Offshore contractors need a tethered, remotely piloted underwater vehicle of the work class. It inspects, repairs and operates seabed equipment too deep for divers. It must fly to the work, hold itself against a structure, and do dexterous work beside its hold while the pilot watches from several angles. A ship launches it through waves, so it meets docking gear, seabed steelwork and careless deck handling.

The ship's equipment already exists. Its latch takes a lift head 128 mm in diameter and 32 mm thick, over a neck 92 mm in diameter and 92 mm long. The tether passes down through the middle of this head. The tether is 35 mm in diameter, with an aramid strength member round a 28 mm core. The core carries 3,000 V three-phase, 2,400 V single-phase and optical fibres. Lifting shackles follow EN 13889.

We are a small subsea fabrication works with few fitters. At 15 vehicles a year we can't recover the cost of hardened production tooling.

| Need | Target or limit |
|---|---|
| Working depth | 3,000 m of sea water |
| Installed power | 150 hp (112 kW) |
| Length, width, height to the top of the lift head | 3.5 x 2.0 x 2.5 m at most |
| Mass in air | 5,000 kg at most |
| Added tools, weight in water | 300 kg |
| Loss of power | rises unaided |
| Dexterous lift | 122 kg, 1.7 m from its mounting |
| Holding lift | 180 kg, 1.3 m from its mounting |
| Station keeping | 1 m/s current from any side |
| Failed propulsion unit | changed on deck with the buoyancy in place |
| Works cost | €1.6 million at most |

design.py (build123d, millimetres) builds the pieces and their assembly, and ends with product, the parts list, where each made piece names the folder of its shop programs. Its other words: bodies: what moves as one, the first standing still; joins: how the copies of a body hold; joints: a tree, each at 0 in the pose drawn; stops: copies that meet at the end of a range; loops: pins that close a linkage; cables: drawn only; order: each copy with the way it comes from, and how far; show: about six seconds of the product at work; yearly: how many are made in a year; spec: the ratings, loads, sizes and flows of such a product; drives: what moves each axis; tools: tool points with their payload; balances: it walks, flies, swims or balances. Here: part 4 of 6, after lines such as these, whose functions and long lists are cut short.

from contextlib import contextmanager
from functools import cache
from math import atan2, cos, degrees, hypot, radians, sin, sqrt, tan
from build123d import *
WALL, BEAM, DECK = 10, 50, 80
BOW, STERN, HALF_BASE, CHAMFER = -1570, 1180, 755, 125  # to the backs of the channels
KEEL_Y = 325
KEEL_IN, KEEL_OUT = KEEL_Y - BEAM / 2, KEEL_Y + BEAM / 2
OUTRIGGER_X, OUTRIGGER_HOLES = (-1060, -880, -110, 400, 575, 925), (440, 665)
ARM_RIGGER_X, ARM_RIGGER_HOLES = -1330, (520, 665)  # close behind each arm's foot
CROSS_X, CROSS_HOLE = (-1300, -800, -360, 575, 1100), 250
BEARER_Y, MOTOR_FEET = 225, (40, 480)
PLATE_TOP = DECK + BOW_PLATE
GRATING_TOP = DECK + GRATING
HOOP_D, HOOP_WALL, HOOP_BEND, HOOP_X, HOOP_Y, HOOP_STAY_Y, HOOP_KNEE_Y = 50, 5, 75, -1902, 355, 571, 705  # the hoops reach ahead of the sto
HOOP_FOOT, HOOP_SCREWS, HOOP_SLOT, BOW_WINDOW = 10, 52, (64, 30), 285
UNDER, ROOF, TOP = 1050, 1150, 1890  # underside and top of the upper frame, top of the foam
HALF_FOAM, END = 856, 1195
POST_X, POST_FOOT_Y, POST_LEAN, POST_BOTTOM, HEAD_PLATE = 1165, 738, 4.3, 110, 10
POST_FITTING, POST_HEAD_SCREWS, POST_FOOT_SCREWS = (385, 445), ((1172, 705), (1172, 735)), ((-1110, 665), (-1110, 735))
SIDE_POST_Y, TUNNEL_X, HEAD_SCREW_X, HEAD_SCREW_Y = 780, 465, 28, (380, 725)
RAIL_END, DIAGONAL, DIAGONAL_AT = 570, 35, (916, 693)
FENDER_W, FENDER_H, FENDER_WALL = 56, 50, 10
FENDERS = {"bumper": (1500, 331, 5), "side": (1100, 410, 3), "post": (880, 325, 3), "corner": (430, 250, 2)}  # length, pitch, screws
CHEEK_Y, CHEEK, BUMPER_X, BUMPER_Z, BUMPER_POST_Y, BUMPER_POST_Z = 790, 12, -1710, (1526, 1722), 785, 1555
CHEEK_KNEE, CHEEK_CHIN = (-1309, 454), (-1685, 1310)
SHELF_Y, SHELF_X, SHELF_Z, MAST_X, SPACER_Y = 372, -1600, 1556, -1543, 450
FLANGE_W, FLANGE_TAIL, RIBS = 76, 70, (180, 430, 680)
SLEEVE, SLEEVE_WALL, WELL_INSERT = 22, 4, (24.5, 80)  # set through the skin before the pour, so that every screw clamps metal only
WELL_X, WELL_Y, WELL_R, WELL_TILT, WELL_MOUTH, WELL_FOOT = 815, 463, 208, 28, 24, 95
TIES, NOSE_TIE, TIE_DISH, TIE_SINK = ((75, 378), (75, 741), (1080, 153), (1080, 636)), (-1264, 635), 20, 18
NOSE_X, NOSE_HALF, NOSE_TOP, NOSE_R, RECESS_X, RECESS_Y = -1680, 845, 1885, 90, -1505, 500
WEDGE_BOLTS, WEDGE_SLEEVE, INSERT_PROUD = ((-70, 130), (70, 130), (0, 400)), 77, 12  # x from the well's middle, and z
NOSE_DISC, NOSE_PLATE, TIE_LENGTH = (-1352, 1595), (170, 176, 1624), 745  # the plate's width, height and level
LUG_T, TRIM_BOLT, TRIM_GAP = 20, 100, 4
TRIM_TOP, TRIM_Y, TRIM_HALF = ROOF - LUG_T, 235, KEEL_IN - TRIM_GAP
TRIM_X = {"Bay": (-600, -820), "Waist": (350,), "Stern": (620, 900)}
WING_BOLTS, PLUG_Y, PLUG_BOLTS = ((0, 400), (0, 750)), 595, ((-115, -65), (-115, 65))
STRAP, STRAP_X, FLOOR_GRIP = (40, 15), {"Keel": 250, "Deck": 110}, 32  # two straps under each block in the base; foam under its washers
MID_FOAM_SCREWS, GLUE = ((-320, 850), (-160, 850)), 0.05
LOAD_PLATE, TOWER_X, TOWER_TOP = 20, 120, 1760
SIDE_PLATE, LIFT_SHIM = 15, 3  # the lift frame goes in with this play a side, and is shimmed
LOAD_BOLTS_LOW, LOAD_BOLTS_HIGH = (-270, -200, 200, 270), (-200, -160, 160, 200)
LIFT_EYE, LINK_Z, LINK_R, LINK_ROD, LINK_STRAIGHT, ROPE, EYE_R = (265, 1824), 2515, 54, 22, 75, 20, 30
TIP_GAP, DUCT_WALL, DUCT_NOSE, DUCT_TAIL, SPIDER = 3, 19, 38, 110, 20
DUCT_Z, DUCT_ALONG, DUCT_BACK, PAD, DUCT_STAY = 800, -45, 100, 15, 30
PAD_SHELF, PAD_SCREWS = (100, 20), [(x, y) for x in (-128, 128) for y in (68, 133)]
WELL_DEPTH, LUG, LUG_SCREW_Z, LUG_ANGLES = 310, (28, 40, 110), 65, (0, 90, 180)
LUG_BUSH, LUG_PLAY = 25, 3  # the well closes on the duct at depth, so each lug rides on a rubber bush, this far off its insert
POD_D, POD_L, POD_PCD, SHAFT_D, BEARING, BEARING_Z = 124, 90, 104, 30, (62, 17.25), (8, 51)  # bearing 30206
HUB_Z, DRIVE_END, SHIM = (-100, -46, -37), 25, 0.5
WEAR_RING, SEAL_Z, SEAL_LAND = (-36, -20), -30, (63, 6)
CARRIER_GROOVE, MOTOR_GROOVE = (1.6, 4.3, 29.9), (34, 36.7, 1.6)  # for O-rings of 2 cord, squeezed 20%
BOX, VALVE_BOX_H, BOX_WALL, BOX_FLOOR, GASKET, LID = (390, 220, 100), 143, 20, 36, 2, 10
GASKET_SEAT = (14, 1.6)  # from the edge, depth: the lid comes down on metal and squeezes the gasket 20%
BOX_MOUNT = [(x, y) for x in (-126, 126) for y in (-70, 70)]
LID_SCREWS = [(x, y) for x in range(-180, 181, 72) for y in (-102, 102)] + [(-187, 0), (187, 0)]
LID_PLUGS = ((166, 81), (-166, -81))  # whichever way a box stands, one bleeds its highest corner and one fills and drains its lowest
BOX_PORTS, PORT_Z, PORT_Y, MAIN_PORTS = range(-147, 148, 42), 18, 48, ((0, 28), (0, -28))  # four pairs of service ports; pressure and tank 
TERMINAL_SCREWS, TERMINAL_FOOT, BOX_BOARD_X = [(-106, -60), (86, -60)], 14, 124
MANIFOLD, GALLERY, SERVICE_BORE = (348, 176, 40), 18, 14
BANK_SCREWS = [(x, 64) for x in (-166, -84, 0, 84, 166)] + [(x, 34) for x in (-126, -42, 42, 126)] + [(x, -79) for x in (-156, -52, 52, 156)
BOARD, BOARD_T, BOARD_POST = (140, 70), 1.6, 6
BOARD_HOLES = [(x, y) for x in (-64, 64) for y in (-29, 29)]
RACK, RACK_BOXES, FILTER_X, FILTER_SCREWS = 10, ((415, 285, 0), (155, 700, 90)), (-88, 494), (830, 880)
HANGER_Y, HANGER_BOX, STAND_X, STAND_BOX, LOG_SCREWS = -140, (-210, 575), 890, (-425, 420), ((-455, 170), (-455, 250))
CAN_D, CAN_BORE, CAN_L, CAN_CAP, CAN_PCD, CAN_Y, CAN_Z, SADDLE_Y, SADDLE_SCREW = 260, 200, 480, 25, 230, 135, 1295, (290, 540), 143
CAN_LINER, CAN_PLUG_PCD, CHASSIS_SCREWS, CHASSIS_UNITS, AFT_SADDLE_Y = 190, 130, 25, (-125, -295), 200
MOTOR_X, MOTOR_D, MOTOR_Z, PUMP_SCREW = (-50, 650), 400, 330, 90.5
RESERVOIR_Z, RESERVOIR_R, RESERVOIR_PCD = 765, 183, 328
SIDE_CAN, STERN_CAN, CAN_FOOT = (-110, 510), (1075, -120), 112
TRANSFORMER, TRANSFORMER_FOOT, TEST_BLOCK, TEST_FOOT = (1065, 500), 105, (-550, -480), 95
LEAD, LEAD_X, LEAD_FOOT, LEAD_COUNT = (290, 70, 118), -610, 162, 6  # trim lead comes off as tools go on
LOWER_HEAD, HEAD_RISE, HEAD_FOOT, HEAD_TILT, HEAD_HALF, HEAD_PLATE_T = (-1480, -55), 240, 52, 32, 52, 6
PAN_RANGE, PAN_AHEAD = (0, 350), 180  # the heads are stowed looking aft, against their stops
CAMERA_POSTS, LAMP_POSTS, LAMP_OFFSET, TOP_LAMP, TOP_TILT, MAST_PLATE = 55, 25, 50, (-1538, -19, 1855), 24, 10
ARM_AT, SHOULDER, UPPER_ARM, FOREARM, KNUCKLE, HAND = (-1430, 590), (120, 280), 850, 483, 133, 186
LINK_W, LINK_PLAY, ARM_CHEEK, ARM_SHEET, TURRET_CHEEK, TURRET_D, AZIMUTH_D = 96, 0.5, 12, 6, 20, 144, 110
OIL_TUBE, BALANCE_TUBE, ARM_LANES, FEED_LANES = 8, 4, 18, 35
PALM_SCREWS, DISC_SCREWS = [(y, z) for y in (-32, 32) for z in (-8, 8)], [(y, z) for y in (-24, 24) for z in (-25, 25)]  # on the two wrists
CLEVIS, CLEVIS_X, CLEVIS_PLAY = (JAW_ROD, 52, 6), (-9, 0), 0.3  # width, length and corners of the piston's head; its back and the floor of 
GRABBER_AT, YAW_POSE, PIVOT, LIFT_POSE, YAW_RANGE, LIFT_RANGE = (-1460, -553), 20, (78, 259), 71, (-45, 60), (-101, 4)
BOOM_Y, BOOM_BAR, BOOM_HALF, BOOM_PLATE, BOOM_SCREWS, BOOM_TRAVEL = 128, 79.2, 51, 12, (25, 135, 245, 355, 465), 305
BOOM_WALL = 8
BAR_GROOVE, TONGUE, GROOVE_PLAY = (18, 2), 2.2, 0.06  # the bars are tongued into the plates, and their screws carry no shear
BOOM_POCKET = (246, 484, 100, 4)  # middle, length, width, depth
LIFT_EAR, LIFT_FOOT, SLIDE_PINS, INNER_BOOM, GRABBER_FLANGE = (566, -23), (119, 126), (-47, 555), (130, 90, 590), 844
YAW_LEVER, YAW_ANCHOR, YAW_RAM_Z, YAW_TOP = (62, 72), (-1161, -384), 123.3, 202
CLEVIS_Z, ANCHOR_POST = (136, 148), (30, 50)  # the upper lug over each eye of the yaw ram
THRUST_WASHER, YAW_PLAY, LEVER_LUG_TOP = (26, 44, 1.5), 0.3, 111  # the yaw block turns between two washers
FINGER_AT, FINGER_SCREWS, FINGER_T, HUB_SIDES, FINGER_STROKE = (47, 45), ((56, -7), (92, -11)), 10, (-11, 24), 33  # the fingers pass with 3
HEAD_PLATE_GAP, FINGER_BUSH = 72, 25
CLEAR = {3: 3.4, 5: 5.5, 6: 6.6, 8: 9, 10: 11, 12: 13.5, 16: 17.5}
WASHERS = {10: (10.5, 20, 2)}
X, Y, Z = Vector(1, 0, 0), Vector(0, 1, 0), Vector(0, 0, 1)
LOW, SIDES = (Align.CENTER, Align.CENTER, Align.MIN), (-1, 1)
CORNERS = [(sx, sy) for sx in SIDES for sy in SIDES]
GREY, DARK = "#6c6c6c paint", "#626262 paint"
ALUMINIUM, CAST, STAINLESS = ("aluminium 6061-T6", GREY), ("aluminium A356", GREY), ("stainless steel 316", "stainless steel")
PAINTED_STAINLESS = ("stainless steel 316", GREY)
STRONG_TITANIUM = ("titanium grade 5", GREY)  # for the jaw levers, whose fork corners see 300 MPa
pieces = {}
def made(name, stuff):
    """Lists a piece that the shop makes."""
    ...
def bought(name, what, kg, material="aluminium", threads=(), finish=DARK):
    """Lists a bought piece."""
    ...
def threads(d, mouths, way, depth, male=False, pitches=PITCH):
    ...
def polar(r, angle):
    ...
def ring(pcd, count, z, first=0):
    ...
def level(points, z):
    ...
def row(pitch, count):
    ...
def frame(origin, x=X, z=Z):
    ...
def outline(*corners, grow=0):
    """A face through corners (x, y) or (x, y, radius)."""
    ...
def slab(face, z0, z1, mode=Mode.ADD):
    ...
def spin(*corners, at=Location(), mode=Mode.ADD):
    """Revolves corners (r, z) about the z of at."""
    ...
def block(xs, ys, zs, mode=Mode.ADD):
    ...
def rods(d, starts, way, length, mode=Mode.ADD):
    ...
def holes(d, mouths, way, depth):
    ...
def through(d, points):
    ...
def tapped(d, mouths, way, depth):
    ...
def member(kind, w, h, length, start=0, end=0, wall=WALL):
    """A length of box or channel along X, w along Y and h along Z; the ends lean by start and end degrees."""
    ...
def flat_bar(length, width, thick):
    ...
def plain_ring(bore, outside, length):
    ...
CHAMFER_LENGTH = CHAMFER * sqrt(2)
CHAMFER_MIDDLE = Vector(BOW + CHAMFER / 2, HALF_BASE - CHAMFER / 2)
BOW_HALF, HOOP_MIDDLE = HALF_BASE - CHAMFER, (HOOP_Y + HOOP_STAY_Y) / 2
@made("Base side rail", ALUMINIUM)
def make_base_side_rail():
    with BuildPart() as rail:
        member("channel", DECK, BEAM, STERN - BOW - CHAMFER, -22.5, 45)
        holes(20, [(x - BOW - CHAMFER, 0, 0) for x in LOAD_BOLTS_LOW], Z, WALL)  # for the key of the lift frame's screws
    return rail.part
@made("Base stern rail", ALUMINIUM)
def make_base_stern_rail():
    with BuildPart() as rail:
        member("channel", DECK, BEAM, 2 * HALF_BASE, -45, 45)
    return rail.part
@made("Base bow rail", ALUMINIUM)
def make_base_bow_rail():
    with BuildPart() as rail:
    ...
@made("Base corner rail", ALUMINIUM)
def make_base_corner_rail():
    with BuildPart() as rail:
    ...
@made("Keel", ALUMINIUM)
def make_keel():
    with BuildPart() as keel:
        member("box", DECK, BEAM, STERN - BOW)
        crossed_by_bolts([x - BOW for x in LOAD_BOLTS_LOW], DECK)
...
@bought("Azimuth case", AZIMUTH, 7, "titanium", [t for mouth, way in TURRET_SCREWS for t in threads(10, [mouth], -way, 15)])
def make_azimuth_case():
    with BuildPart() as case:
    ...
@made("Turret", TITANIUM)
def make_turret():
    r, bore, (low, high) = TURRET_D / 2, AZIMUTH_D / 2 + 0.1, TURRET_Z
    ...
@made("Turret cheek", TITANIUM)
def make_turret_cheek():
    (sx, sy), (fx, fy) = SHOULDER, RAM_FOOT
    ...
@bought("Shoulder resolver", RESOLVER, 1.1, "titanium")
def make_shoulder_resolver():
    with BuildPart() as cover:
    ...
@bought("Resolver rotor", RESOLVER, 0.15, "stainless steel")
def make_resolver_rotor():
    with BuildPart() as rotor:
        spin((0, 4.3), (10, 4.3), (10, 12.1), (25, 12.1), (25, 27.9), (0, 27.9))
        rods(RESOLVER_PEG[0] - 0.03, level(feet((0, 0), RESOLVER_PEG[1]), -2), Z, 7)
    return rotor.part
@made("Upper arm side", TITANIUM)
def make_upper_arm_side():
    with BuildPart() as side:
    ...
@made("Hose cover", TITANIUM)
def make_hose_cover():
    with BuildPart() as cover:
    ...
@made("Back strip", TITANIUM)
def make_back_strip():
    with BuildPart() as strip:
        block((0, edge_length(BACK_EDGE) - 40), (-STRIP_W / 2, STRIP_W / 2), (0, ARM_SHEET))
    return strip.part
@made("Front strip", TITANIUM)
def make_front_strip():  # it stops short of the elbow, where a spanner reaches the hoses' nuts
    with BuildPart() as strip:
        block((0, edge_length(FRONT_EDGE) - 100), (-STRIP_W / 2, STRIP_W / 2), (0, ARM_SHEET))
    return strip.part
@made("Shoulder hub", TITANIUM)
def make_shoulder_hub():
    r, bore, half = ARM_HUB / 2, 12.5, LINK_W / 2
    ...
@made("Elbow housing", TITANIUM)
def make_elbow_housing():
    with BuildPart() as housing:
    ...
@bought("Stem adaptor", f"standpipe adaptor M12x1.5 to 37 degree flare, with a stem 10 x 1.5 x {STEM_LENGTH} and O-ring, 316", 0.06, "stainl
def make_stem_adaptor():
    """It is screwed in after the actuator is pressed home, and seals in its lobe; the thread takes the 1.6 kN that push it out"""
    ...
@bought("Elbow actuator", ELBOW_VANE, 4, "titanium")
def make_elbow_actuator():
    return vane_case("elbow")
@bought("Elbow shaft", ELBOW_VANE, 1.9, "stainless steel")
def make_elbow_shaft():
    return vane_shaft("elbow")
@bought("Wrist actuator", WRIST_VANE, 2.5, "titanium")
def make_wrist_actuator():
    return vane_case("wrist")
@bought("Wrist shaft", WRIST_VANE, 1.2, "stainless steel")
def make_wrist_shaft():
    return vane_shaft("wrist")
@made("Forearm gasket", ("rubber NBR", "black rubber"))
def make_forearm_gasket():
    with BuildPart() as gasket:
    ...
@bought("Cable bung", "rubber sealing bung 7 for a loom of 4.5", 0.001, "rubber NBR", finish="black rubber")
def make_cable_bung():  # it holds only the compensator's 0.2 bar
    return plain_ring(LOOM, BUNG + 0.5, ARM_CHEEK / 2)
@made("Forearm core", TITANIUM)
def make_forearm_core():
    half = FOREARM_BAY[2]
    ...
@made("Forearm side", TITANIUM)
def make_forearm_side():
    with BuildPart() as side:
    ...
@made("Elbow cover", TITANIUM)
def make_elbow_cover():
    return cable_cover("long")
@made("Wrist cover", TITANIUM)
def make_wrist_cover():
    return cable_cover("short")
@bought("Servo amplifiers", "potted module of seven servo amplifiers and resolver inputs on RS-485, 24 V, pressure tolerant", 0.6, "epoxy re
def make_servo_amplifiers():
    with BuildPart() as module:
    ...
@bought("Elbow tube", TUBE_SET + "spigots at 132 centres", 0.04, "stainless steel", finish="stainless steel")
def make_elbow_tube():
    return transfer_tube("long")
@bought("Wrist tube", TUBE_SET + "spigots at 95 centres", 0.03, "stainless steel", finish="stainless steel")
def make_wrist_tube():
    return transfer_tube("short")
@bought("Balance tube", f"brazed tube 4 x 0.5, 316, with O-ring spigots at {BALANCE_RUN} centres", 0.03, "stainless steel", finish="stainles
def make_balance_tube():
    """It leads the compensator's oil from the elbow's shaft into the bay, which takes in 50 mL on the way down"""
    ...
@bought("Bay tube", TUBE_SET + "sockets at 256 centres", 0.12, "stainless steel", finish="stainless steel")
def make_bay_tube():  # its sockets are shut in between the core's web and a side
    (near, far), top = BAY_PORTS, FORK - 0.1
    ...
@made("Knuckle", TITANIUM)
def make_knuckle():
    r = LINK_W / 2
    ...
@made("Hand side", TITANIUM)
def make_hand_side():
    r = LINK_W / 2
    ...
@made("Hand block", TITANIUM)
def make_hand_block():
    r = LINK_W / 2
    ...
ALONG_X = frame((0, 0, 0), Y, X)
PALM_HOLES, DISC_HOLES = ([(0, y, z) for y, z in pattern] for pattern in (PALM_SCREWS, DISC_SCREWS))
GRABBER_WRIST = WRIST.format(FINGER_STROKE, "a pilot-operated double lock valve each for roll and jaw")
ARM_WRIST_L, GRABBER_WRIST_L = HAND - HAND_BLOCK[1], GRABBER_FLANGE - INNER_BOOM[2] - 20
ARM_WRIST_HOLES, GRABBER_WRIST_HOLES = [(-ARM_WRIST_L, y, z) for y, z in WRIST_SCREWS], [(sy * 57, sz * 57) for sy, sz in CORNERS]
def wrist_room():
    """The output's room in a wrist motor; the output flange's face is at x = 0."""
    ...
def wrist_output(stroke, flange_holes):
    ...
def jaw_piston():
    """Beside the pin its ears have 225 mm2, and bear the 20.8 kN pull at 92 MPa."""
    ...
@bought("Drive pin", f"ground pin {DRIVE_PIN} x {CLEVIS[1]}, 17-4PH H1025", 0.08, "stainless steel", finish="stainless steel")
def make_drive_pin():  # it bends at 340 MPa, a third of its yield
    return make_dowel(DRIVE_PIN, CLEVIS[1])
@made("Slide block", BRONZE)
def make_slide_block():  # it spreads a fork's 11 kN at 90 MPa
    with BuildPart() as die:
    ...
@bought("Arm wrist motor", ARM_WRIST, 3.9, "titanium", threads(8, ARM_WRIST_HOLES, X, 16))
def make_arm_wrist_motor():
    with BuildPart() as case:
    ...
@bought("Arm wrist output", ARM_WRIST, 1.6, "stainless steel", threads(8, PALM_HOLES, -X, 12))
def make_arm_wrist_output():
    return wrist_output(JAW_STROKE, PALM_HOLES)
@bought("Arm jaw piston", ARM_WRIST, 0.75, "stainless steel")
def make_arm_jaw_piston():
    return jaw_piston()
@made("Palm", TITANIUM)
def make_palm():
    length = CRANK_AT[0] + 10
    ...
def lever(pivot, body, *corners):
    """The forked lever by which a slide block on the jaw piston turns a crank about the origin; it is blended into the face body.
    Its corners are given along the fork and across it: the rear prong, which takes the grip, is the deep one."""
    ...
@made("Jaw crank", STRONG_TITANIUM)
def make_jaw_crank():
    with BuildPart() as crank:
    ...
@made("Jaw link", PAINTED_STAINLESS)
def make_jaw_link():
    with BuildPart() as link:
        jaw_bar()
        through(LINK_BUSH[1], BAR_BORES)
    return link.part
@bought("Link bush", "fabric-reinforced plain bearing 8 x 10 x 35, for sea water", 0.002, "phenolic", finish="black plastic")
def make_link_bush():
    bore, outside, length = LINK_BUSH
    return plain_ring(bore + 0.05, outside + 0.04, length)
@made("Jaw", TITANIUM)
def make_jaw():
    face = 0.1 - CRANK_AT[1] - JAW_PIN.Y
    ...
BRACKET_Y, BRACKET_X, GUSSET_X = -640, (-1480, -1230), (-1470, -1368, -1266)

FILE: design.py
@made("Bracket wall", PAINTED_STAINLESS)
def make_bracket_wall():
    with BuildPart() as wall:
        slab(outline((BRACKET_X[0], PLATE_TOP), (BRACKET_X[1], PLATE_TOP), (BRACKET_X[1], YAW_TOP), (BRACKET_X[0], YAW_TOP)), 0, 15)
        through(14, [(-1420, 150), (-1300, 150)])
    return wall.part


@made("Bracket gusset", PAINTED_STAINLESS)
def make_bracket_gusset():
    with BuildPart() as gusset:
        slab(outline((0, 0), (95, 0), (95, 12), (12, YAW_TOP - PLATE_TOP), (0, YAW_TOP - PLATE_TOP)), 0, 12)
    return gusset.part


@made("Bracket top", PAINTED_STAINLESS)
def make_bracket_top():
    x, y = GRABBER_AT
    with BuildPart() as top:
        slab(outline((BRACKET_X[0] + 26, BRACKET_Y - 10), (BRACKET_X[1], BRACKET_Y - 10), (BRACKET_X[1], BRACKET_Y + 35, 10), (x + 20, y + 32, 30), (x - 32, y + 32, 30), (x - 32, y - 12, 30)), 0, 15)
        through(25, [GRABBER_AT])
    return top.part


BLOCK_LOW, BLOCK_HIGH, BLOCK_HALF = PLATE_TOP + THRUST_WASHER[2], YAW_TOP - THRUST_WASHER[2] - YAW_PLAY, BOOM_HALF - 1
CLAMP_HOLES = [(x, 170) for x in (56, 80, 104)] + [(80, 150), (80, 190)]


@made("Yaw block", PAINTED_STAINLESS)
def make_yaw_block():
    (px, py), (fx, fy) = PIVOT, LIFT_FOOT
    with BuildPart() as body:
        slab(outline((-28, BLOCK_LOW), (fx + 24, BLOCK_LOW), (fx + 24, fy + 30, 20), (px + 30, 215, 20), (px + 30, py + 30, 29), (px - 30, py + 30, 29), (px - 30, BLOCK_HIGH, 10), (-28, BLOCK_HIGH)), -BLOCK_HALF, BLOCK_HALF)
        for s in SIDES:
            block((-60, 38), (0, 400), (s * 28, s * 70), Mode.SUBTRACT)
        extrude(Plane.YZ.offset(fx - 25) * outline((0, -13.5), (215, -13.5, 10), (215, 13.5, 10), (0, 13.5)), 70, dir=X, mode=Mode.SUBTRACT)
        holes(BUSH[0], [(0, 0, 0)], Y, 300)
        through(BUSH[0], [PIVOT])
        through(20, [LIFT_FOOT])
        for s in SIDES:  # tapped for a hose clamp on either side
            tapped(8, level(CLAMP_HOLES, s * BLOCK_HALF), Z * -s, 12)
    return body.part


@bought("Thrust washer", "fabric-reinforced thrust washer ISO 6525 26 x 44 x 1.5, for sea water, bonded", 0.002, "phenolic", finish="black plastic")
def make_thrust_washer():
    return plain_ring(*THRUST_WASHER)


LUG_REACH = YAW_LEVER[1] - BLOCK_HALF


def clevis_lug(thick, hole):
    with BuildPart() as lug:
        slab(outline((-20, -LUG_REACH), (26, -LUG_REACH), (18, 18, 14), (-20, 18, 16)), 0, thick)
        through(hole, [(0, 0)])
    return lug.part


@made("Ram lug", PAINTED_STAINLESS)
def make_ram_lug():
    return clevis_lug(15, 12)


@made("Ram cap", PAINTED_STAINLESS)
def make_ram_cap():
    return clevis_lug(CLEVIS_Z[1] - CLEVIS_Z[0], 16)


@made("Anchor post", PAINTED_STAINLESS)
def make_anchor_post():
    with BuildPart() as post:
        flat_bar(CLEVIS_Z[1] - PLATE_TOP, *ANCHOR_POST[::-1])
    return post.part


BAR_SCREWS = [(x, BOOM_Y + s * BOOM_BAR) for x in BOOM_SCREWS for s in SIDES]
BAR_X, BOOM_HOSES = (BOOM_SCREWS[0] - 15, BOOM_SCREWS[-1] + 55), 38
STRIP_SCREWS = feet((506, 0), 36, Y)  # their tips peg the side strips


def boom_plate(pocket_z):
    ex, ey = LIFT_EAR
    middle, length, width, depth = BOOM_POCKET
    with BuildPart() as plate:
        slab(outline((-28, -36, 30), (40, -30, 30), (130, 32, 150), (380, 32, 200), (ex + 10, ey - 48, 32), (ex + 48, ey + 12, 32), (535, 70, 40), (535, 224, 8), (-55, 224, 30), (-77, 130, 40)), 0, BOOM_PLATE)
        slab(outline((445, 22, 7), (535, -18, 7), (525, 32, 7)), 0, BOOM_PLATE, Mode.SUBTRACT)
        with BuildSketch(Plane.XY.offset(pocket_z)):
            with Locations((middle, BOOM_Y)):
                SlotOverall(length, width)
        extrude(amount=depth, both=True, mode=Mode.SUBTRACT)
        with BuildSketch(Plane.XY.offset(BOOM_PLATE - pocket_z)):
            with Locations(*feet((sum(BAR_X) / 2, BOOM_Y), BOOM_BAR, Y)):
                SlotCenterToCenter(BAR_X[1] - BAR_X[0], BAR_GROOVE[0])
        extrude(amount=BAR_GROOVE[1], both=True, mode=Mode.SUBTRACT)
        through(25, [(0, 0)])
        through(20, [LIFT_EAR, (SLIDE_PINS[0], BOOM_Y)])
        through(CLEAR[8], BAR_SCREWS)
        through(8, [(x, BOOM_Y + y) for x, y in STRIP_SCREWS])
    return plate.part


@made("Outboard boom plate", ALUMINIUM)
def make_outboard_boom_plate():
    return boom_plate(0)


@made("Inboard boom plate", ALUMINIUM)
def make_inboard_boom_plate():
    return boom_plate(BOOM_PLATE)


@made("Boom bar", ALUMINIUM)
def make_boom_bar():
    """Its tongues stand on the floors of the grooves."""
    half, edge = (BAR_GROOVE[0] - GROOVE_PLAY) / 2, BOOM_HALF + BAR_GROOVE[1]
    with BuildPart() as bar:
        block(BAR_X, (-10, 10), (TONGUE - edge, edge - TONGUE))
        block(BAR_X, (-half, half), (-edge, edge))
        for s in SIDES:
            tapped(8, [(x, 0, s * edge) for x in BOOM_SCREWS], Z * -s, 18)
    return bar.part


@bought("Wear strip", "fabric-reinforced bearing strip 90 x 4, bonded", 0.23, "phenolic", finish="black plastic")
def make_wear_strip():  # its thickness is picked to suit the inner boom
    with BuildPart() as strip:
        block(BAR_X, (-2, 2), (-45, 45))
    return strip.part


SIDE_STRIP = BOOM_HALF - INNER_BOOM[1] / 2 - 0.2


@bought("Side strip", "fabric-reinforced bearing strip 100 x 5.8, bonded", 0.39, "phenolic", finish="black plastic")
def make_side_strip():
    with BuildPart() as strip:
        block(BAR_X, (-50, 50), (0, SIDE_STRIP))
        block((SLIDE_PINS[0] - 18, BAR_X[0]), (-20, 20), (0, SIDE_STRIP))  # its tongue guides the cylinder's eye
        through(8.2, STRIP_SCREWS)
        through(20.2, [(SLIDE_PINS[0], 0)])
    return strip.part


@made("Inner boom", ALUMINIUM)
def make_inner_boom():
    with BuildPart() as boom:
        member("box", *INNER_BOOM, wall=BOOM_WALL)
        through(20, [(SLIDE_PINS[1], 0)])
    return boom.part


@made("Boom end", ALUMINIUM)
def make_boom_end():
    with BuildPart() as end:
        slab(outline(*[(sx * 72, sy * 72, 8) for sx, sy in ((-1, -1), (1, -1), (1, 1), (-1, 1))]), 0, 20)
        through(10, GRABBER_WRIST_HOLES)
        through(20, feet((BOOM_HOSES, 0), 21, Y))
    return end.part


@bought("Grabber wrist motor", GRABBER_WRIST, 8.5)
def make_grabber_wrist_motor():
    with BuildPart() as case:
        spin((0, -GRABBER_WRIST_L), (65, -GRABBER_WRIST_L), (65, -190), (67, -190), (67, -75), (66, -74), (67, -73), (67, -1), (42.5, -1), (42.5, -12.3), (0, -12.3), at=ALONG_X)
        block((-GRABBER_WRIST_L, 20 - GRABBER_WRIST_L), (-70, 70), (-70, 70))
        for x in (-170, -130):  # the heads of its lock valves, on the inboard side
            with BuildSketch(Plane((x, 0, 60))):
                RegularPolygon(11, 6, major_radius=False)
            extrude(amount=17)
        wrist_room()
        holes(CLEAR[10], [(-GRABBER_WRIST_L, y, z) for y, z in GRABBER_WRIST_HOLES], X, 20)
    return case.part


@bought("Grabber wrist output", GRABBER_WRIST, 1.6, "stainless steel", threads(8, DISC_HOLES, -X, 12))
def make_grabber_wrist_output():
    return wrist_output(FINGER_STROKE, DISC_HOLES)


@bought("Grabber jaw piston", GRABBER_WRIST, 0.75, "stainless steel")
def make_grabber_jaw_piston():
    return jaw_piston()


@made("Head disc", PAINTED_STAINLESS)
def make_head_disc():
    with BuildPart() as disc:
        rods(134, [(0, 0, 0)], Z, 12)
        with BuildSketch():
            RectangleRounded(CLEVIS[0] + 1, CLEVIS[1] + 1, CLEVIS[2] + 0.5)
        extrude(amount=12, mode=Mode.SUBTRACT)
        through(CLEAR[8], DISC_SCREWS)
    return disc.part


@made("Head plate", PAINTED_STAINLESS)
def make_head_plate():
    x, y = FINGER_AT
    with BuildPart() as plate:
        slab(outline((12, -44), (x + 8, -y - 32, 20), (x + 45, 0, 50), (x + 8, y + 32, 20), (12, 44)), 0, (LINK_W - HEAD_PLATE_GAP) / 2)
        through(20, [(x, -y), (x, y)])
        through(34, [(x, 0)])
    return plate.part


@made("Finger hub", STRONG_TITANIUM)
def make_finger_hub():
    """The rear prong takes the grip, and is long enough for the slide block with the fingers wide open."""
    with BuildPart() as hub:
        plan = outline((-19, -19, 18), (104, -25, 10), (104, 3, 10), (-19, 19, 16))
        slab(plan, *HUB_SIDES)
        lever(FINGER_AT, plan, (-7, -17), (30, -32.5, 30), (59, -30.5, 6), (59, 19, 3), (12, 23))
        through(FINGER_BUSH, [(0, 0)])
        through(8, FINGER_SCREWS)
    return hub.part


@made("Finger", PAINTED_STAINLESS)
def make_finger():
    teeth = [p for x in range(60, 200, 20) for p in ((x, -32), (x + 10, -40))]
    with BuildPart() as finger:
        slab(outline((-21, -21, 20), (35, -21), *teeth, (200, -32), (240, -42, 40), (270, -85, 5), (288, -78, 5), (275, -18, 70), (190, 10, 150), (70, 10, 100), (-21, 26, 20)), 0, FINGER_T)
        through(FINGER_BUSH + 0.5, [(0, 0)])
        through(CLEAR[8], FINGER_SCREWS)
    return finger.part


# Putting it together: each fit() places a copy, and notes its body, its joins and its step of the order

places, bodies, joins, order, joints, loops, stops, drives, tools = {}, {"frame": []}, [], [], [], [], [], [], []
here = {"at": Location(), "body": "frame", "steps": order}


def point(p):
    return tuple((here["at"] * Pos(Vector(p))).position)


def direction(way):
    return tuple(Vector(point(way)) - here["at"].position)


@contextmanager
def inside(at=Location(), body=None):
    """Works in the frame at, and on another body if one is named."""
    before = dict(here)
    here.update(at=here["at"] * at, body=body or here["body"])
    yield
    here.update(before)


def moves(way, travel):
    """A straight way in, or with a list of ways a path from the place outward."""
    return {"path": [direction(leg) for leg in way]} if isinstance(way, list) else {"from": direction(way.normalized()), "travel": travel}


@contextmanager
def group(name, way=Z, travel=200):
    """What is built aside, and then put in as one."""
    outer, step = here["steps"], moves(way, travel)
    here["steps"] = []
    yield
    order.append({"group": name, "steps": here["steps"]})
    outer.append({"put": ["@" + name], **step})
    here["steps"] = outer


def fit(name, at=Location(), way=Z, travel=120, body=None, along=False, **joined):
    """along: in one step with the copy before."""
    places.setdefault(name, []).append(here["at"] * at)
    copy = f"{name}-{len(places[name])}"
    bodies.setdefault(body or here["body"], []).append(copy)
    for kind, others in joined.items():
        joins.extend([copy, other, kind] for other in ([others] if isinstance(others, str) else others))
    if along:
        here["steps"][-1]["put"].append(copy)
    else:
        here["steps"].append({"put": [copy], **({"in_place": way} if isinstance(way, str) else moves(way, travel))})
    return copy


STANDARDS = {"Hex bolt": "ISO4017", "Cap screw": "ISO4762", "Button screw": "ISO7380"}

def screws(kind, d, length, heads, way=Z, then=None, singly=False, spare=1):
    """then: the way on, where it can't leave straight ahead, once its tip is spare clear; singly: each comes in a step of its own."""
    name = f"{kind} M{d}x{length}"
    pieces[name] = {"bought": f"{STANDARDS[kind]} M{d}x{length}", "material": "stainless steel 316", "finish": DARK}  # A4-80, put in with thread-locking compound
    return [fit(name, Plane(Vector(head), z_dir=way).location, [way * (length + spare), then] if then else way, length + spare, along=k > 0 and not singly) for k, head in enumerate(heads)]


def dowel(d, length, middle, way, press, then=None):
    name = f"Dowel {d}x{length}"
    pieces[name] = {"bought": f"ISO2338 {d}x{length}", "material": "stainless steel 316", "finish": DARK}  # cold-drawn A4, put in with retaining compound
    return fit(name, Plane(Vector(middle) - way * length / 2, z_dir=way).location, [way * (length + 1), then] if then else way, length + 1, press=press)


def washers(d, seats):
    pieces[f"Washer M{d}"] = {"bought": f"ISO7089 M{d}", "material": "stainless steel 316", "finish": DARK}
    for k, seat in enumerate(seats):
        fit(f"Washer M{d}", Pos(seat), travel=60, along=k > 0)


def o_ring(bore, cord, z, way, host):
    pieces[f"O-ring {bore}x{cord}"] = {"bought": f"ORING {bore}x{cord}", "material": "rubber NBR"}
    fit(f"O-ring {bore}x{cord}", Pos(0, 0, z), way, 20, press=host)  # it is only stretched into its groove


def bolted_down(seats, length, way=Z, spare=40):
    """M12 bolts on wide washers, in a foam block's counterbores."""
    for k, seat in enumerate(seats):
        fit("Tie washer", Plane(Vector(seat), z_dir=way).location, way, spare, along=k > 0)
    screws("Hex bolt", 12, length, [Vector(seat) + way * 4 for seat in seats], way, spare=spare)


def keeper(at):
    with inside(at):
        fit("Keeper", travel=20)
        screws("Button screw", 8, 16, [(0, 0, 4)])


def kept_pin(name, grip, middle, way=Z, **joined):
    with inside(Plane(Vector(middle) + way * grip / 2, z_dir=way).location):
        copy = fit(name, travel=grip + 5, **joined)
        keeper(frame((0, 0, -grip - 0.2), X, -Z))
    return copy


UNSTOW = {
    "azimuth": {"elbow": 110},
    "shoulder": {"elbow": 70},
    "elbow": {"shoulder": -45, "wrist pitch": 90},
    "wrist pitch": {"elbow": 110},
    "extension": {"grabber lift": -60},
    "grabber jaw": {"grabber lift": -60},
}


def joint(name, on, moving, at=(0, 0, 0), axis=Z, span=None, kind="hinge"):
    more = {"range": span and list(span), "after": UNSTOW.get(name)}
    joints.append({"name": name, "type": kind, "on": on, "moves": moving, "at": point(at), "axis": direction(axis), **{k: v for k, v in more.items() if v}})


def drive(name, by, rated, peak, speed, brake=True):
    """The brake is a lock valve on the arms, and a worm on the camera heads"""
    drives.append({"joint": name, "by": by, "rated": rated, "peak": peak, "speed": speed, "brake": brake})


def lying(start, way):
    """For a member that runs along way with its Y upright."""
    return frame(start, way, way.cross(Z))


def mirrored(sx, sy, z, thick):
    """For a flat piece that is drawn aft and to starboard: it is turned over for the other hand."""
    return frame((0, 0, z + (thick if sx * sy < 0 else 0)), X * sx, Z * sx * sy)


def upright(y, thick, x=0, z=0):
    """For a plate that is drawn in x and z, with its middle at y."""
    return frame((x, y + thick / 2, z), X, -Y)


def facing(x, y, z, side, turn=0):
    """On a fore-and-aft wall, with Z toward side."""
    return frame((x, y, z), X * -side, Y * side) * Rot(0, 0, turn)


def fender_on(kind, at):
    with inside(at):
        fit(kind.title() + " fender", travel=60)
        washers(10, [(x, 0, FENDER_WALL) for x in fender_holes(kind)])
        screws("Cap screw", 10, 25, [(x, 0, FENDER_WALL + WASHERS[10][2]) for x in fender_holes(kind)])


def post_frame(sx, sy):
    lean = polar(1, POST_LEAN)
    return frame((sx * POST_X, sy * POST_FOOT_Y, POST_BOTTOM), Vector(0, sy * lean.Y, lean.X), Vector(0, sy * lean.X, -lean.Y))


def corner_post(sx, sy, foot):
    post = fit("Corner post", post_frame(sx, sy), weld=foot)
    fit("Post head", mirrored(sx, sy, UNDER - HEAD_PLATE, HEAD_PLATE), weld=post)
    return post


def corner_rail_frame(side):
    way = Vector(-side, -1).normalized()
    return lying(Vector(CHAMFER_MIDDLE.X, side * CHAMFER_MIDDLE.Y, DECK / 2) - way * CHAMFER_LENGTH / 2, way)


def base_frame():
    z = DECK / 2
    bow = fit("Base bow rail", lying((BOW, BOW_HALF, z), -Y))
    stern = fit("Base stern rail", lying((STERN, -HALF_BASE, z), Y))
    keels = [fit("Keel", frame((BOW, s * KEEL_Y, z), X, Y * s), weld=[bow, stern]) for s in SIDES]
    cross = [fit("Cross beam", lying((x, -KEEL_IN, z), Y), weld=keels) for x in CROSS_X]
    bearers = []
    for s, keel in zip(SIDES, keels):
        bearers.append(fit("Motor bearer", lying((CROSS_X[2] + BEAM / 2, s * BEARER_Y, z), X), weld=cross[2:4]))
        corner = fit("Base corner rail", corner_rail_frame(s), weld=bow)
        rail = fit("Base side rail", frame((BOW + CHAMFER, s * HALF_BASE, z), X, Y * s), weld=[corner, stern])
        outriggers = [fit("Outrigger", lying((x, s * KEEL_OUT, z), Y * s), weld=[keel, rail]) for x in (ARM_RIGGER_X, *OUTRIGGER_X)]
        for x, beam in zip((ARM_RIGGER_X, OUTRIGGER_X[0]), outriggers if s > 0 else ()):
            for y in row(FEED_LANES, 3):
                fit("Hose grommet", frame((x - BEAM / 2, ARM_AT[1] + y, z), Y, X), X, 60, press=beam)
        fit("Lashing lug", lying((STERN + WALL, s * (HALF_BASE + WALL), z), polar(1, 45 * s)) * Pos(0, 0, -LASHING[2] / 2), X, 80, weld=[rail, stern])
        corner_post(1, s, fit("Aft foot", frame((POST_X, s * POST_FOOT_Y, DECK), Y), weld=[rail, stern]))
        for x in (-TUNNEL_X, TUNNEL_X):
            post = fit("Side post", frame((x, s * (SIDE_POST_Y + 20), DECK), Z, Y * -s), weld=rail)
            fit("Side head", frame((x, s * HEAD_SCREW_Y[1], UNDER - HEAD_PLATE), X * s), weld=post)
        rack = fit("Rack", upright(s * (KEEL_OUT - RACK / 2), RACK), weld=keel)
        fit("Side head", frame((TUNNEL_X, s * HEAD_SCREW_Y[0], UNDER - HEAD_PLATE), X * -s), weld=rack)
        if s < 0:
            fit("Stand", frame((STAND_X, 0, 0), Y, X), weld=outriggers[-1])
        else:
            fit("Transformer plate", Pos(*TRANSFORMER, DECK), weld=[outriggers[-1], stern])
    floors = [("Keel" if k == 2 else "Deck", ((fore + aft) / 2, 0)) for k, (fore, aft) in enumerate(zip(CROSS_X, CROSS_X[1:]))]
    for kind, middle in floors:
        for x, _ in feet(middle, STRAP_X[kind]):
            fit(kind + " strap", frame((x, 0, 0), Y), weld=bearers if kind == "Keel" else keels)
    for kind, middle in floors:
        fit(kind + " foam", Pos(middle))
        bolted_down(level(feet(middle, STRAP_X[kind]), STRAP[1] + FLOOR_GRIP), 50)


def deck():
    for name, clips, way in (("Fore", FORE_CLIPS, Z), ("Aft", AFT_CLIPS, Z), ("Port", side_clips(-1), [Z * 30, X * -2200]), ("Starboard", side_clips(1), [Z * 30, X * -2200])):
        fit(name + " grating", Pos(0, 0, DECK), way)
        screws("Hex bolt", 10, 35, level(clips, GRATING_TOP))
    for s in SIDES:
        feet_at = [frame((BOW - WALL, s * HOOP_MIDDLE, DECK / 2), Y, -X), corner_rail_frame(s) * Pos(CHAMFER_LENGTH / 2, 0, WALL)]
        with group(f"hoop {s}", -X):
            hoop = fit("Hoop", mirrored(1, s, DECK / 2, 0))
            stay = fit("Hoop stay", frame((BOW - WALL - HOOP_FOOT, s * HOOP_STAY_Y, DECK / 2), Y, -X), X, 30, weld=hoop)
            fit("Hoop foot", feet_at[0], X, 30, weld=[hoop, stay])
            fit("Hoop corner foot", feet_at[1], Vector(1, -s), 30, weld=hoop)
        for at in feet_at:
            with inside(at):
                screws("Hex bolt", 10, 20, level(feet((0, 0), HOOP_SCREWS), HOOP_FOOT), then=Z * 60)


def board_on(at, name="Driver board"):
    with inside(at):
        fit(name, travel=70)
        screws("Cap screw", 3, 8, level(BOARD_HOLES, BOARD_T))


def oil_box(name, kind, at, way=Z, unit="Terminal block"):
    """A filled and closed box, screwed to its plate from behind."""
    valves = kind == "Valve box"
    high = VALVE_BOX_H if valves else BOX[2]
    with inside(at):
        with group(name, way):
            fit(kind)
            fit(unit, Pos(0, 0, BOX_FLOOR))
            unit_screws, foot, length = (BANK_SCREWS, MANIFOLD[2], 55) if valves else (TERMINAL_SCREWS, TERMINAL_FOOT, 30)
            screws("Cap screw", 8, length, level(unit_screws, BOX_FLOOR + foot))
            if valves:
                board_on(BOX_BOARD_AT, "Servo board")
                for k, x in enumerate(BOX_PORTS):
                    fit("Adaptor M20", frame((x, BOX[1] / 2, PORT_Z), X, Y), Y, 20, along=k > 0)
                for k, p in enumerate(MAIN_PORTS):
                    fit("Adaptor M24", frame((*p, 0), X, -Z), -Z, 20, along=k > 0)
            for piece, (_, mouth, out) in BOX_GLANDS[kind]:
                fit(piece, frame(mouth, Z, out), out, 20)
            fit("Box gasket", Pos(0, 0, high - GASKET_SEAT[1]), travel=20)
            fit("Box lid", Pos(0, 0, high), travel=20)
            screws("Cap screw", 6, 25, level(LID_SCREWS, high + LID))
            for k, p in enumerate(LID_PLUGS):
                fit("Bleed plug", Pos(*p, high + LID), travel=10, along=k > 0)
        screws("Hex bolt", 10, 25, level(BOX_MOUNT, -RACK), -Z)


def on_deck(name, at, holes_at):
    with inside(Pos(*at, GRATING_TOP)):
        fit(name)
        screws("Hex bolt", 8, 35, level(holes_at, 12), singly=True)


def machinery():
    post_fittings(1)
    camera_head("lower", ("Lamp", "Small camera"), 35)
    for s in SIDES:
        for k, ((x, z, turn), bank) in enumerate(zip(RACK_BOXES, ("Valve bank", "Tool valve bank"))):
            oil_box(f"valve pack {s} {k}", "Valve box", facing(x, s * KEEL_OUT, z, s, turn), unit=bank)
        for x in FILTER_X:
            with inside(facing(x, s * KEEL_OUT, 0, s)):
                fit("Filter")
                screws("Hex bolt", 10, 25, [(0, z, -RACK) for z in FILTER_SCREWS], -Z)
        on_deck("Compensator", (SIDE_CAN[0], s * SIDE_CAN[1]), feet((0, 0), CAN_FOOT))
    with inside(frame((STAND_X + RACK, 0, 0), Y, X)):
        fit("Velocity log", way=Y, travel=550)
        screws("Hex bolt", 10, 25, level(LOG_SCREWS, -RACK), -Z)
    oil_box("aft junction box", "Junction box", frame((STAND_X + RACK, *STAND_BOX), Y, X))
    on_deck("Compensator", STERN_CAN, feet((0, 0), CAN_FOOT))
    with group("power unit", Z, 1000):
        fit("Electric motor")
        for name, x, way in (("Auxiliary pump", MOTOR_X[0], -X), ("Main pump", MOTOR_X[1], X)):
            with inside(frame((x, 0, MOTOR_Z), Z, way)):
                fit(name)
                screws("Hex bolt", 16, 50, level(PUMP_HOLES, 20))
                d, (mouth,), _, _ = drain_port(name)
                fit(f"Adaptor M{d}", frame(mouth, Z, X), X, 20)
    screws("Hex bolt", 16, 50, [(x, s * BEARER_Y, DECK + 20) for x in MOTOR_FEET for s in SIDES])
    with inside(Pos(*TRANSFORMER, PLATE_TOP)):
        fit("Transformer")
        screws("Hex bolt", 8, 25, level(TRANSFORMER_FEET, 12))
    on_deck("Test manifold", TEST_BLOCK, feet((0, 0), TEST_FOOT))
    for spot in LEAD_SPOTS:
        on_deck("Trim weight", spot, feet((0, 0), LEAD_FOOT))


def trim(name, bolts, way=-Z, face=TRIM_TOP, out=-Z, then=None):
    """A block of trim foam, bolted to lugs whose face is at that height."""
    fit(name, way=way, travel=200)
    seats = [Vector(*p, face) + out * TRIM_GRIP for p in bolts]
    for seat in seats:
        fit("Tie washer", Plane(seat, z_dir=out).location, out, TRIM_BOLT)
        screws("Hex bolt", 12, TRIM_BOLT, [seat + out * 4], out, then, spare=190)


def lift_frame():
    with group("lift frame", Z, 1100):
        plates = [fit("Load plate", upright(s * (TOWER_HALF + SIDE_PLATE / 2), SIDE_PLATE)) for s in SIDES]
        towers = [fit("Tower plate", frame((s * TOWER_X - LOAD_PLATE / 2, 0, 0), Y, X), weld=plates) for s in SIDES]
        top = fit("Tower top", Pos(0, 0, TOWER_TOP - 20), weld=towers)
        for turn, tower in zip((180, 0), towers):
            with inside(Rot(0, 0, turn)):
                eye = fit("Lift eye", upright(0, LOAD_PLATE), weld=[tower, top])
                for s in SIDES:
                    fit("Eye cheek", facing(LIFT_EYE[0], s * LOAD_PLATE / 2, LIFT_EYE[1], s), Y * s, 20, weld=eye)
        fit("Hanger", upright(HANGER_Y - RACK / 2, RACK), -X, weld=towers[0])
        with group("tether socket", -Z, 850):
            fit("Tether potting", Pos(0, 0, SOCKET_Z), "poured", glue=fit("Tether socket", Pos(0, 0, SOCKET_Z)))
        screws("Cap screw", 8, 35, level(SOCKET_SCREWS, SOCKET_Z), -Z)
        fit("Mid foam", way=-X, travel=250)
        screws("Hex bolt", 10, 30, [(x, y - RACK, z) for x, y, z in MID_FOAM_HOLES], -Y)
        for turn in (0, 180):
            with inside(Rot(0, 0, turn)):
                fit("Tower foam", way=-Z, travel=800)
                screws("Hex bolt", 10, 35, [(x + LOAD_PLATE, y, z) for x, y, z in TOWER_FOAM_HOLES], X)
        oil_box("termination box", "Termination box", facing(HANGER_BOX[0], HANGER_Y - RACK, HANGER_BOX[1], -1, 90), [Z * 5, Y * 500])
        with inside(facing(HANGER_BOX[0], HANGER_Y, HANGER_BOX[1], 1, 90)):
            fit("Gyro")
            screws("Cap screw", 8, 20, level(feet((0, 0), CAN_FOOT), 12))
    for s in SIDES:
        for xs, z in ((LOAD_BOLTS_LOW, DECK / 2), (LOAD_BOLTS_HIGH, UNDER + DEEP / 2)):
            fit("Lift shim", upright(s * (KEEL_IN - LIFT_SHIM / 2), LIFT_SHIM, z=z), travel=80)
            for k, x in enumerate(xs):
                fit("Crush tube", frame((x, s * (KEEL_IN + WALL), z), X, Y * s), Y * s, BEAM, along=k > 0)
            screws("Cap screw", 16, 70, [(x, s * KEEL_OUT, z) for x in xs], Y * s)
    for turn in (0, 180):
        with inside(Rot(0, 0, turn)):
            trim("Wing foam", WING_BOLTS, [Z * -85, Y * 500], then=Y * 600)


def thruster(name, kind, mount, turn=0):
    """Duct and spider are welded to the mount; the pod is built into them from both sides. turn: of the motor's ports from +Y."""
    duct_copy = fit(f"{kind.title()} duct")
    fit(f"{kind.title()} spider", weld=duct_copy)
    mount(duct_copy)
    with inside(Pos(0, 0, SPIDER)):
        with group(name + " pod"):
            housing = fit("Bearing housing")
            with group(name + " shaft", -Z):
                shaft = fit("Propeller shaft", body=name)
                for at, way in ((Pos(0, 0, BEARING_Z[0]), -Z), (frame((0, 0, BEARING_Z[1] + BEARING[1]), X, -Z), Z)):
                    fit("Bearing cone", at, way, 130, name, press=shaft)
                    fit("Bearing cup", at, along=True, press=[housing] * (way == Z))
                fit("Wear ring", Pos(0, 0, WEAR_RING[0]), -Z, 90, name, glue=shaft)
            fit("Bleed plug", frame(BLEED_SEAT, X, Y), Y, 10)
            with inside(frame(ANODE_SEAT, X, Y)):
                fit("Thruster anode", travel=10)
                screws("Cap screw", 8, 25, [(0, 0, 12)])
        fit("Bearing shim", Pos(0, 0, BEARING_Z[0] - SHIM), -Z)
        with group(name + " seal", -Z):
            carrier = fit("Seal carrier")
            o_ring(59, 2, sum(CARRIER_GROOVE[:2]) / 2, Z, carrier)
            fit("Shaft seal", Pos(0, 0, SEAL_Z), Z, 45, press=carrier)
        screws("Cap screw", 8, 45, [p + Z * (SEAL_Z - 3) for p in CARRIER_SCREWS], -Z)
        with inside(body=name):
            fit("Propeller key", KEY_SEAT.location, [X * 10, Z * -150], press=shaft)
            fit(f"{kind.title()} propeller", way=-Z)
            fit("Spinner", frame((0, 0, HUB_Z[0]), X, -Z), -Z, 30)
            screws("Cap screw", 12, 45, [(0, 0, HUB_Z[0] - 24)], -Z)  # with thread locker, since the thrust reverses; cone and key keep all torque off it
        with group(name + " motor"):
            motor = [fit(f"{kind.title()} motor", Location((0, 0, POD_L), (0, 0, turn))), fit(f"{kind.title()} rotor", Pos(0, 0, POD_L), body=name, along=True)]
            o_ring(68, 2, POD_L + MOTOR_GROOVE[2] / 2, -Z, motor[0])
        screws("Cap screw", 8, 30, [p + Z * (POD_L + 14) for p in MOTOR_SCREWS])
        joint(name, "frame", name)
        drive(name, motor, *{"horizontal": (118, 130, 8400), "vertical": (90, 100, 10200)}[kind], False)


def quarter_name(sx, sy):
    return f"{'aft' if sx > 0 else 'fore'} {'starboard' if sy > 0 else 'port'}"


def duct_frame(sx, sy):
    middle, back = Vector(DIAGONAL_AT) + ALONG * DUCT_ALONG - OUT * DUCT_BACK, Vector(-sx * OUT.X, -sy * OUT.Y)
    return frame((sx * middle.X, sy * middle.Y, DUCT_Z), Z.cross(back), back)


def saddle_and_pad(duct_copy):
    plates = [fit("Duct saddle", way=Y, weld=duct_copy), fit("Duct stay", Pos(0, 0, -DUCT_STAY - SPIDER), Y, weld=duct_copy)]
    fit("Duct pad", frame((0, UNDER - DUCT_Z, -DUCT_BACK), X, -Y), Y, weld=plates)


def duct_lugs(duct_copy):
    for a in LUG_ANGLES:
        lug = fit("Duct lug", frame(polar(throat("vertical") + DUCT_WALL, a) + Z * (LUG_SCREW_Z + 25 - LUG[2] / 2), Z, polar(1, a)), polar(1, a), 20, weld=duct_copy)
        fit("Lug bush", frame(polar(throat("vertical") + DUCT_WALL, a) + Z * LUG_SCREW_Z, Z, polar(1, a)), polar(1, a), 40, press=lug)


SADDLES = [(-TUNNEL_X, s * y) for s in SIDES for y in SADDLE_Y] + [(TUNNEL_X, s * AFT_SADDLE_Y) for s in SIDES]


def upper_frame():
    z = UNDER + DEEP / 2
    with group("upper frame", Z, 900):
        ends = {s: fit("End beam", lying((s * (END - BEAM), -s * END_HALF, z), Y * s)) for s in SIDES}
        spines = {s: fit("Spine", frame((BEAM - END, s * KEEL_Y, z), X, Y * s), weld=list(ends.values())) for s in SIDES}
        cross = {s: fit("Upper cross beam", lying((s * TUNNEL_X, -KEEL_IN, z), Y), weld=list(spines.values())) for s in SIDES}
        riggers = {(sx, sy): fit("Upper outrigger", lying((sx * TUNNEL_X, sy * KEEL_OUT, z), Y * sy), weld=spines[sy]) for sx, sy in CORNERS}
        rails = {s: fit("Upper side rail", lying((s * RAIL_END, s * (HALF_FOAM - BEAM / 2), z), X * -s), weld=[riggers[k, s] for k in SIDES]) for s in SIDES}
        for sx, sy in CORNERS:
            hand = lambda v, dz=0: Vector(sx * v.X, sy * v.Y, dz)
            diagonal = fit("Corner diagonal", frame(hand(DIAGONAL_START, z), hand(ALONG), hand(OUT)), weld=[riggers[sx, sy], ends[sx]])
            fit("Side diagonal", frame(hand(BRACE_START, z), hand(polar(1, -DIAGONAL)), hand(polar(1, 90 - DIAGONAL))), weld=[rails[sy], diagonal])
            shelf_copy = fit("Thruster shelf", mirrored(sx, sy, UNDER, PAD_SHELF[1]), -Z, weld=[diagonal, spines[sy], ends[sx]])
            for x, y in TIES[2:]:
                fit("Tie lug", frame((sx * x, sy * y, ROOF - 20), X * sx), weld=ends[sx])
            fit("Corner foam", mirrored(sx, sy, CORNER_FOAM_Z, ROOF - TRIM_GAP - CORNER_FOAM_Z), glue=shelf_copy)
        for s in SIDES:
            fit("Tie shelf", mirrored(1, s, ROOF - 20, 20), weld=[spines[s], rails[s]])
            for x in sum(TRIM_X.values(), ()):
                fit("Tie lug", frame((x, s * TRIM_Y, TRIM_TOP), Y * s), weld=spines[s])
            for x, y in PLUG_BOLTS:
                fit("Tie lug", Pos(TUNNEL_X + x, s * PLUG_Y + y, TRIM_TOP), weld=riggers[1, s])
            fit("Nose bracket", upright(s * NOSE_TIE[1], 20), -X, weld=ends[-1])
            fit("Cover cleat", facing(TUNNEL_X, s * (HALF_FOAM - BEAM), ROOF + 25, s), weld=rails[s])
        for x, y in SADDLES:
            sx, sy = round(x / TUNNEL_X), round(y / abs(y))
            fit("Pod saddle", upright(y, 20, x, CAN_Z), weld=cross[sx] if abs(y) < KEEL_IN else riggers[sx, sy])
        fit("Bulkhead", frame((TUNNEL_X - 10, 0, RESERVOIR_Z), Y, X), -Z, weld=cross[1])
        for kind in TRIM_X:
            trim(kind + " foam", trim_bolts(kind))
        for s, turn in zip(SIDES, (0, 45)):
            with inside(frame((TUNNEL_X + s * 10, 0, RESERVOIR_Z), Y, X * s) * Rot(0, 0, turn)):
                fit("Reservoir")
                screws("Hex bolt", 8, 25, ring(RESERVOIR_PCD, 4, 12), singly=True)
        for sx, sy in CORNERS:
            name = quarter_name(sx, sy) + " thruster"
            with inside(duct_frame(sx, sy)):
                with group(name, -Y):
                    thruster(name, "horizontal", saddle_and_pad)
                for x, y in PAD_SCREWS:
                    screws("Hex bolt", 12, 35, [(x, UNDER - PAD - DUCT_Z, y - DUCT_BACK)], -Y, X * x)
    for sx, sy in CORNERS:
        screws("Hex bolt", 10, 20, [(sx * x, sy * y, UNDER - HEAD_PLATE) for x, y in POST_HEAD_SCREWS], -Z, X * (150 * sx))
        for y in HEAD_SCREW_Y[sx < 0 :]:
            screws("Hex bolt", 10, 20, level(feet((sx * TUNNEL_X, sy * y), HEAD_SCREW_X), UNDER - HEAD_PLATE), -Z, X * (-180 * sx))


def pod_end(name):
    o_ring(191, 5, sum(RING_GROOVE[:2]) / 2, -Z, fit(name))


TRAY = frame((0, -20, -CAN_CAP - 8), Z, Y)  # from the connector end of its pod
POD_BOARD_AT = Pos(CHASSIS_UNITS[0], 0, 40 + BOARD_POST)


def pod_frame(side):
    return frame((-TUNNEL_X, side * CAN_Y, CAN_Z), X * -side, Y * side)


def pods():
    cans = {}
    fit("Pod foam", Pos(-TUNNEL_X, 0, ROOF + GLUE), travel=400, glue="Upper cross beam-1")
    for s in SIDES:
        with inside(pod_frame(s)), group(f"pod {s}", Y, 300):
            cans[-TUNNEL_X, s] = fit("Pod tube")
            with inside(frame((0, 0, 0), X, -Z)):
                with group(f"blank end {s}", Z, 40):
                    pod_end("Blank cap")
                screws("Cap screw", 8, 40, [p + Z * CAN_CAP for p in CAP_SCREWS])
            with inside(Pos(0, 0, CAN_L)):
                with group(f"chassis {s}", Z, CAN_L):
                    pod_end("Connector cap")
                    for k, (p, name) in enumerate(zip(CAN_PLUGS, POD_CONNECTORS[s])):
                        fit(name, Pos(p + Z * CAN_CAP), travel=20, along=k > 0)
                    with group(f"tray {s}", -Z):
                        fit("Chassis", TRAY, -Z, weld=fit("Chassis foot", Pos(0, 0, -CAN_CAP - 8)))
                    screws("Cap screw", 6, 20, level(feet((0, 0), CHASSIS_SCREWS), -CAN_CAP - 8), -Z)
                    with inside(TRAY * Pos(0, 0, 8)):
                        for name, x, heads in zip(("Computer", "Power supply"), CHASSIS_UNITS, UNIT_SCREWS):
                            fit(name, Pos(x, 0))
                            screws("Cap screw", 6, 12, level(heads, 4))
                        board_on(POD_BOARD_AT)
                screws("Cap screw", 8, 40, [p + Z * CAN_CAP for p in CAP_SCREWS])
    cans[TUNNEL_X, -1] = cans[TUNNEL_X, 1] = fit("Lamp transformer", frame((TUNNEL_X, 0, CAN_Z), X, Y), travel=300)
    for x, y in SADDLES:
        with inside(upright(y, 20, x, CAN_Z)):
            fit("Pod strap", way=Y, travel=150, clamp=cans[x, y / abs(y)])
            screws("Cap screw", 8, 80, [(s * SADDLE_SCREW, 64, 10) for s in SIDES], Y)
    for s in SIDES:
        with inside(Pos(TUNNEL_X, s * PLUG_Y, ROOF)):
            trim("Tunnel foam", PLUG_BOLTS, Z, 0, Z)


def tie_down(points, top):
    for k, p in enumerate(points):
        fit("Tie washer", Pos(*p, top - TIE_SINK), travel=30, along=k > 0)
    for k, p in enumerate(points):
        fit("Tie bolt", Pos(*p, top - TIE_SINK + 4), travel=TIE_LENGTH + 20, along=k > 0)


def well_duct_frame(sx, sy):
    return Location((0, 0, ROOF), (0, 0, 90 - 90 * sx)) * well_frame(sx * sy) * Location((0, 0, -WELL_DEPTH), (0, 0, 90 - 90 * sx * sy))


def nose():
    with group("nose block", [Z * 10, X * 150, Z * 1100]):
        skin = fit("Nose skin", Pos(0, 0, ROOF))
        sleeves = [fit("Nose sleeve", Pos(NOSE_TIE[0], s * NOSE_TIE[1], ROOF), travel=TIE_LENGTH, along=s > 0) for s in SIDES]
        fit("Nose core", Pos(0, 0, ROOF), "poured", glue=sleeves)
        for s in SIDES:
            fit("Nose disc", facing(NOSE_DISC[0], s * NOSE_HALF, NOSE_DISC[1], s), Y * s, 20, weld=skin)
        fit("Nose plate", frame((RECESS_X, 0, NOSE_PLATE[2]), -Y, -X), -X, 20, weld=skin)
    tie_down([(NOSE_TIE[0], s * NOSE_TIE[1]) for s in SIDES], NOSE_TOP)


def well_wedge(name, at):
    """It goes up the well from below, and then sideways onto its inserts."""
    with inside(at):
        with group(name, [Y * 20, Vector(0, sin(radians(WELL_TILT)), -cos(radians(WELL_TILT))) * 700]):
            wedge = fit("Well wedge")
            for k, seat in enumerate(wedge_seats(1)):
                fit("Wedge sleeve", frame(seat, X, Y), -Y, WEDGE_SLEEVE + INSERT_PROUD, along=k > 0, glue=wedge)
        bolted_down([seat + Y * WEDGE_SLEEVE for seat in wedge_seats(1)], 100, Y, 150)


def foam():
    for sx, sy in CORNERS:
        name, hand, at = quarter_name(sx, sy), "Right" if sx == sy else "Left", Location((0, 0, ROOF), (0, 0, 90 - 90 * sx))
        with group(name + " block", [Y * (30 * sy), Z * 800]):
            fit(hand + " foam skin", at)
            cast_in = [fit("Tie sleeve", Pos(sx * x, sy * y, ROOF), travel=TIE_LENGTH, along=k > 0) for k, (x, y) in enumerate(TIES)]
            with inside(at):
                cast_in += [fit("Well insert", Plane(mouth, z_dir=-way).location, -way, WELL_INSERT[1] + 5) for mouth, way in well_inserts(sx * sy)]
            fit(hand + " core", at, "poured", glue=cast_in)
            well_wedge(name + " wedge", frame(((sx - sy) * WELL_X, 0, ROOF), X * sy))
        tie_down([(sx * x, sy * y) for x, y in TIES], TOP)
        with inside(well_duct_frame(sx, sy)):
            with group(name + " vertical", Z, 600):
                thruster(name + " vertical", "vertical", duct_lugs, 90 * sx * sy)
            for a in LUG_ANGLES:
                screws("Cap screw", 12, 60, [polar(throat("vertical") + DUCT_WALL - LUG_PLAY, a) + Z * LUG_SCREW_Z], -polar(1, a), Z * 500)
    for s in SIDES:
        with inside(facing(TUNNEL_X, s * (HALF_FOAM - 10), ROOF, s)):
            fit("Tunnel cover", travel=30)
            for k in SIDES:
                fit("Cover sleeve", Pos(k * 50, 30), travel=20, along=k > 0)
            screws("Button screw", 8, 25, [(k * 50, 30, 10) for k in SIDES])


def bow_guard():
    edge = Vector(CHEEK_EDGE.X, 0, CHEEK_EDGE.Y).normalized()
    knee, ahead = Vector(CHEEK_KNEE[0], 0, CHEEK_KNEE[1]), edge.cross(Y)
    with group("bow guard", Z, 1500):
        rails = [fit("Bumper rail", lying((BUMPER_X, BUMPER_HALF, BUMPER_Z[0]), -Y))]
        spacers = [fit("Bumper spacer", frame((BUMPER_X + 20, s * SPACER_Y, BUMPER_Z[0] + 40), Z, -X), weld=rails) for s in SIDES]
        rails.append(fit("Bumper rail", lying((BUMPER_X, BUMPER_HALF, BUMPER_Z[1]), -Y), weld=spacers))
        for s in SIDES:
            upright_post = fit("Bumper post", frame((BUMPER_X, s * BUMPER_POST_Y, BUMPER_POST_Z - FENDERS["corner"][0] / 2), Z, Y * s), Y * s, weld=rails)
            cheek = fit("Cheek", upright(s * (CHEEK_Y - CHEEK / 2), CHEEK), X, weld=upright_post)
            flange = fit("Cheek flange", frame(knee + Y * s * (CHEEK_Y - CHEEK - FLANGE_W / 2), edge, -ahead), Y * -s, 30, weld=cheek)
            for along in RIBS:
                fit("Cheek rib", frame(knee + edge * along - ahead * 8 + Y * s * (CHEEK_Y - CHEEK), -ahead, ahead.cross(Y * s)) * Pos(0, 0, -4), Y * -s, 90, weld=[cheek, flange])
            foot = fit("Fore foot", mirrored(1, s, PLATE_TOP, POST_BOTTOM - PLATE_TOP), X, weld=cheek)
            corner_post(-1, s, [foot, cheek])
            fit("Instrument shelf", Pos(SHELF_X, s * SHELF_Y, SHELF_Z), X, weld=rails[0])
        shelf_copy = fit("Head shelf", Pos(SHELF_X, 0, HEAD_SHELF_Z), X, weld=rails[0])
        mast = fit("Mast", frame((MAST_X, 0, HEAD_SHELF_Z + 15), Z, X), weld=shelf_copy)
        fit("Mast head", frame(Vector(TOP_LAMP) + Y * MAST_PLATE, X, -Y), weld=mast)
        post_fittings(-1)
        nose_instruments()
    screws("Hex bolt", 12, 35, [(x, s * y, POST_BOTTOM) for s in SIDES for x, y in POST_FOOT_SCREWS])


def on_posts(name, pitch, at, thick=HEAD_PLATE_T):
    """An instrument on the outer face of a bracket, screwed from behind."""
    with inside(at):
        fit(name, travel=30)
        screws("Button screw", 6, thick + 10, level(feet((0, 0), pitch), -thick), -Z, singly=True)


def tilt_frame():
    return frame((0, 0, HEAD_RISE), X, -Y) * Rot(0, 0, HEAD_TILT)


HEAD_FRAMES = {"lower": Pos(*LOWER_HEAD, GRATING_TOP), "upper": frame((SHELF_X, 0, HEAD_SHELF_Z), X, -Z)}


HEADS = {name: [] for name in HEAD_FRAMES}  # where each head carries which instrument

def camera_head(name, lamps, screw_length):
    pan, tilt = name + " pan", name + " tilt"
    with inside(HEAD_FRAMES[name]):
        with group(name + " head", Z, 400):
            unit = [fit("Pan base"), fit("Pan head", body=pan, along=True), fit("Tilt shaft", tilt_frame(), body=tilt, along=True)]
            joint(pan, "frame", pan, span=PAN_RANGE)
            drive(pan, unit[:2], 40, 50, 30)
            with inside(tilt_frame(), tilt):
                joint(tilt, pan, tilt, span=(-HEAD_TILT - 45, 45 - HEAD_TILT))
                drive(tilt, unit[1:], 40, 50, 30)
                for turn, bracket, carried in ((0, "Camera", [("Zoom camera", CAMERA_POSTS, 0)]), (180, "Lamp", [(n, LAMP_POSTS, s * LAMP_OFFSET) for n, s in zip(lamps, SIDES)])):
                    with inside(Rot(turn, 0, 0) * Pos(0, 0, HEAD_HALF + HEAD_PLATE_T)):
                        fit(bracket + " bracket", Pos(0, 0, -HEAD_PLATE_T), travel=20)
                        keeper(Location())
                        for instrument_name, pitch, y in carried:
                            on_posts(instrument_name, pitch, Pos(0, y))
                            HEADS[name].append((places[instrument_name][-1], instrument_name))
        screws("Cap screw", 8, screw_length, level(feet((0, 0), HEAD_FOOT), 12), singly=True)


def mast_frame(side):
    rise, ahead = polar(26, TOP_TILT + 90) * side, polar(1, TOP_TILT)
    return frame(Vector(TOP_LAMP) + Vector(rise.X, MAST_PLATE * (side > 0), rise.Y), Vector(ahead.X, 0, ahead.Y), Y * side)


MAST = [(mast_frame(1), "Lamp"), (mast_frame(-1), "Small camera")]


def nose_instruments():
    camera_head("upper", ("Lamp", "Lamp"), 25)
    for at, name in MAST:
        on_posts(name, LAMP_POSTS, at, MAST_PLATE)
    for name, side in (("Sonar", -1), ("Aerial", -1), ("Beacon", 1)):
        with inside(Pos(SHELF_X, side * SHELF_Y + SHELF_SPOTS[name][1], SHELF_Z)):
            fit(name, Pos(0, 0, 10), travel=350)
            screws("Hex bolt", 8, 25, SHELF_HOLES, -Z)
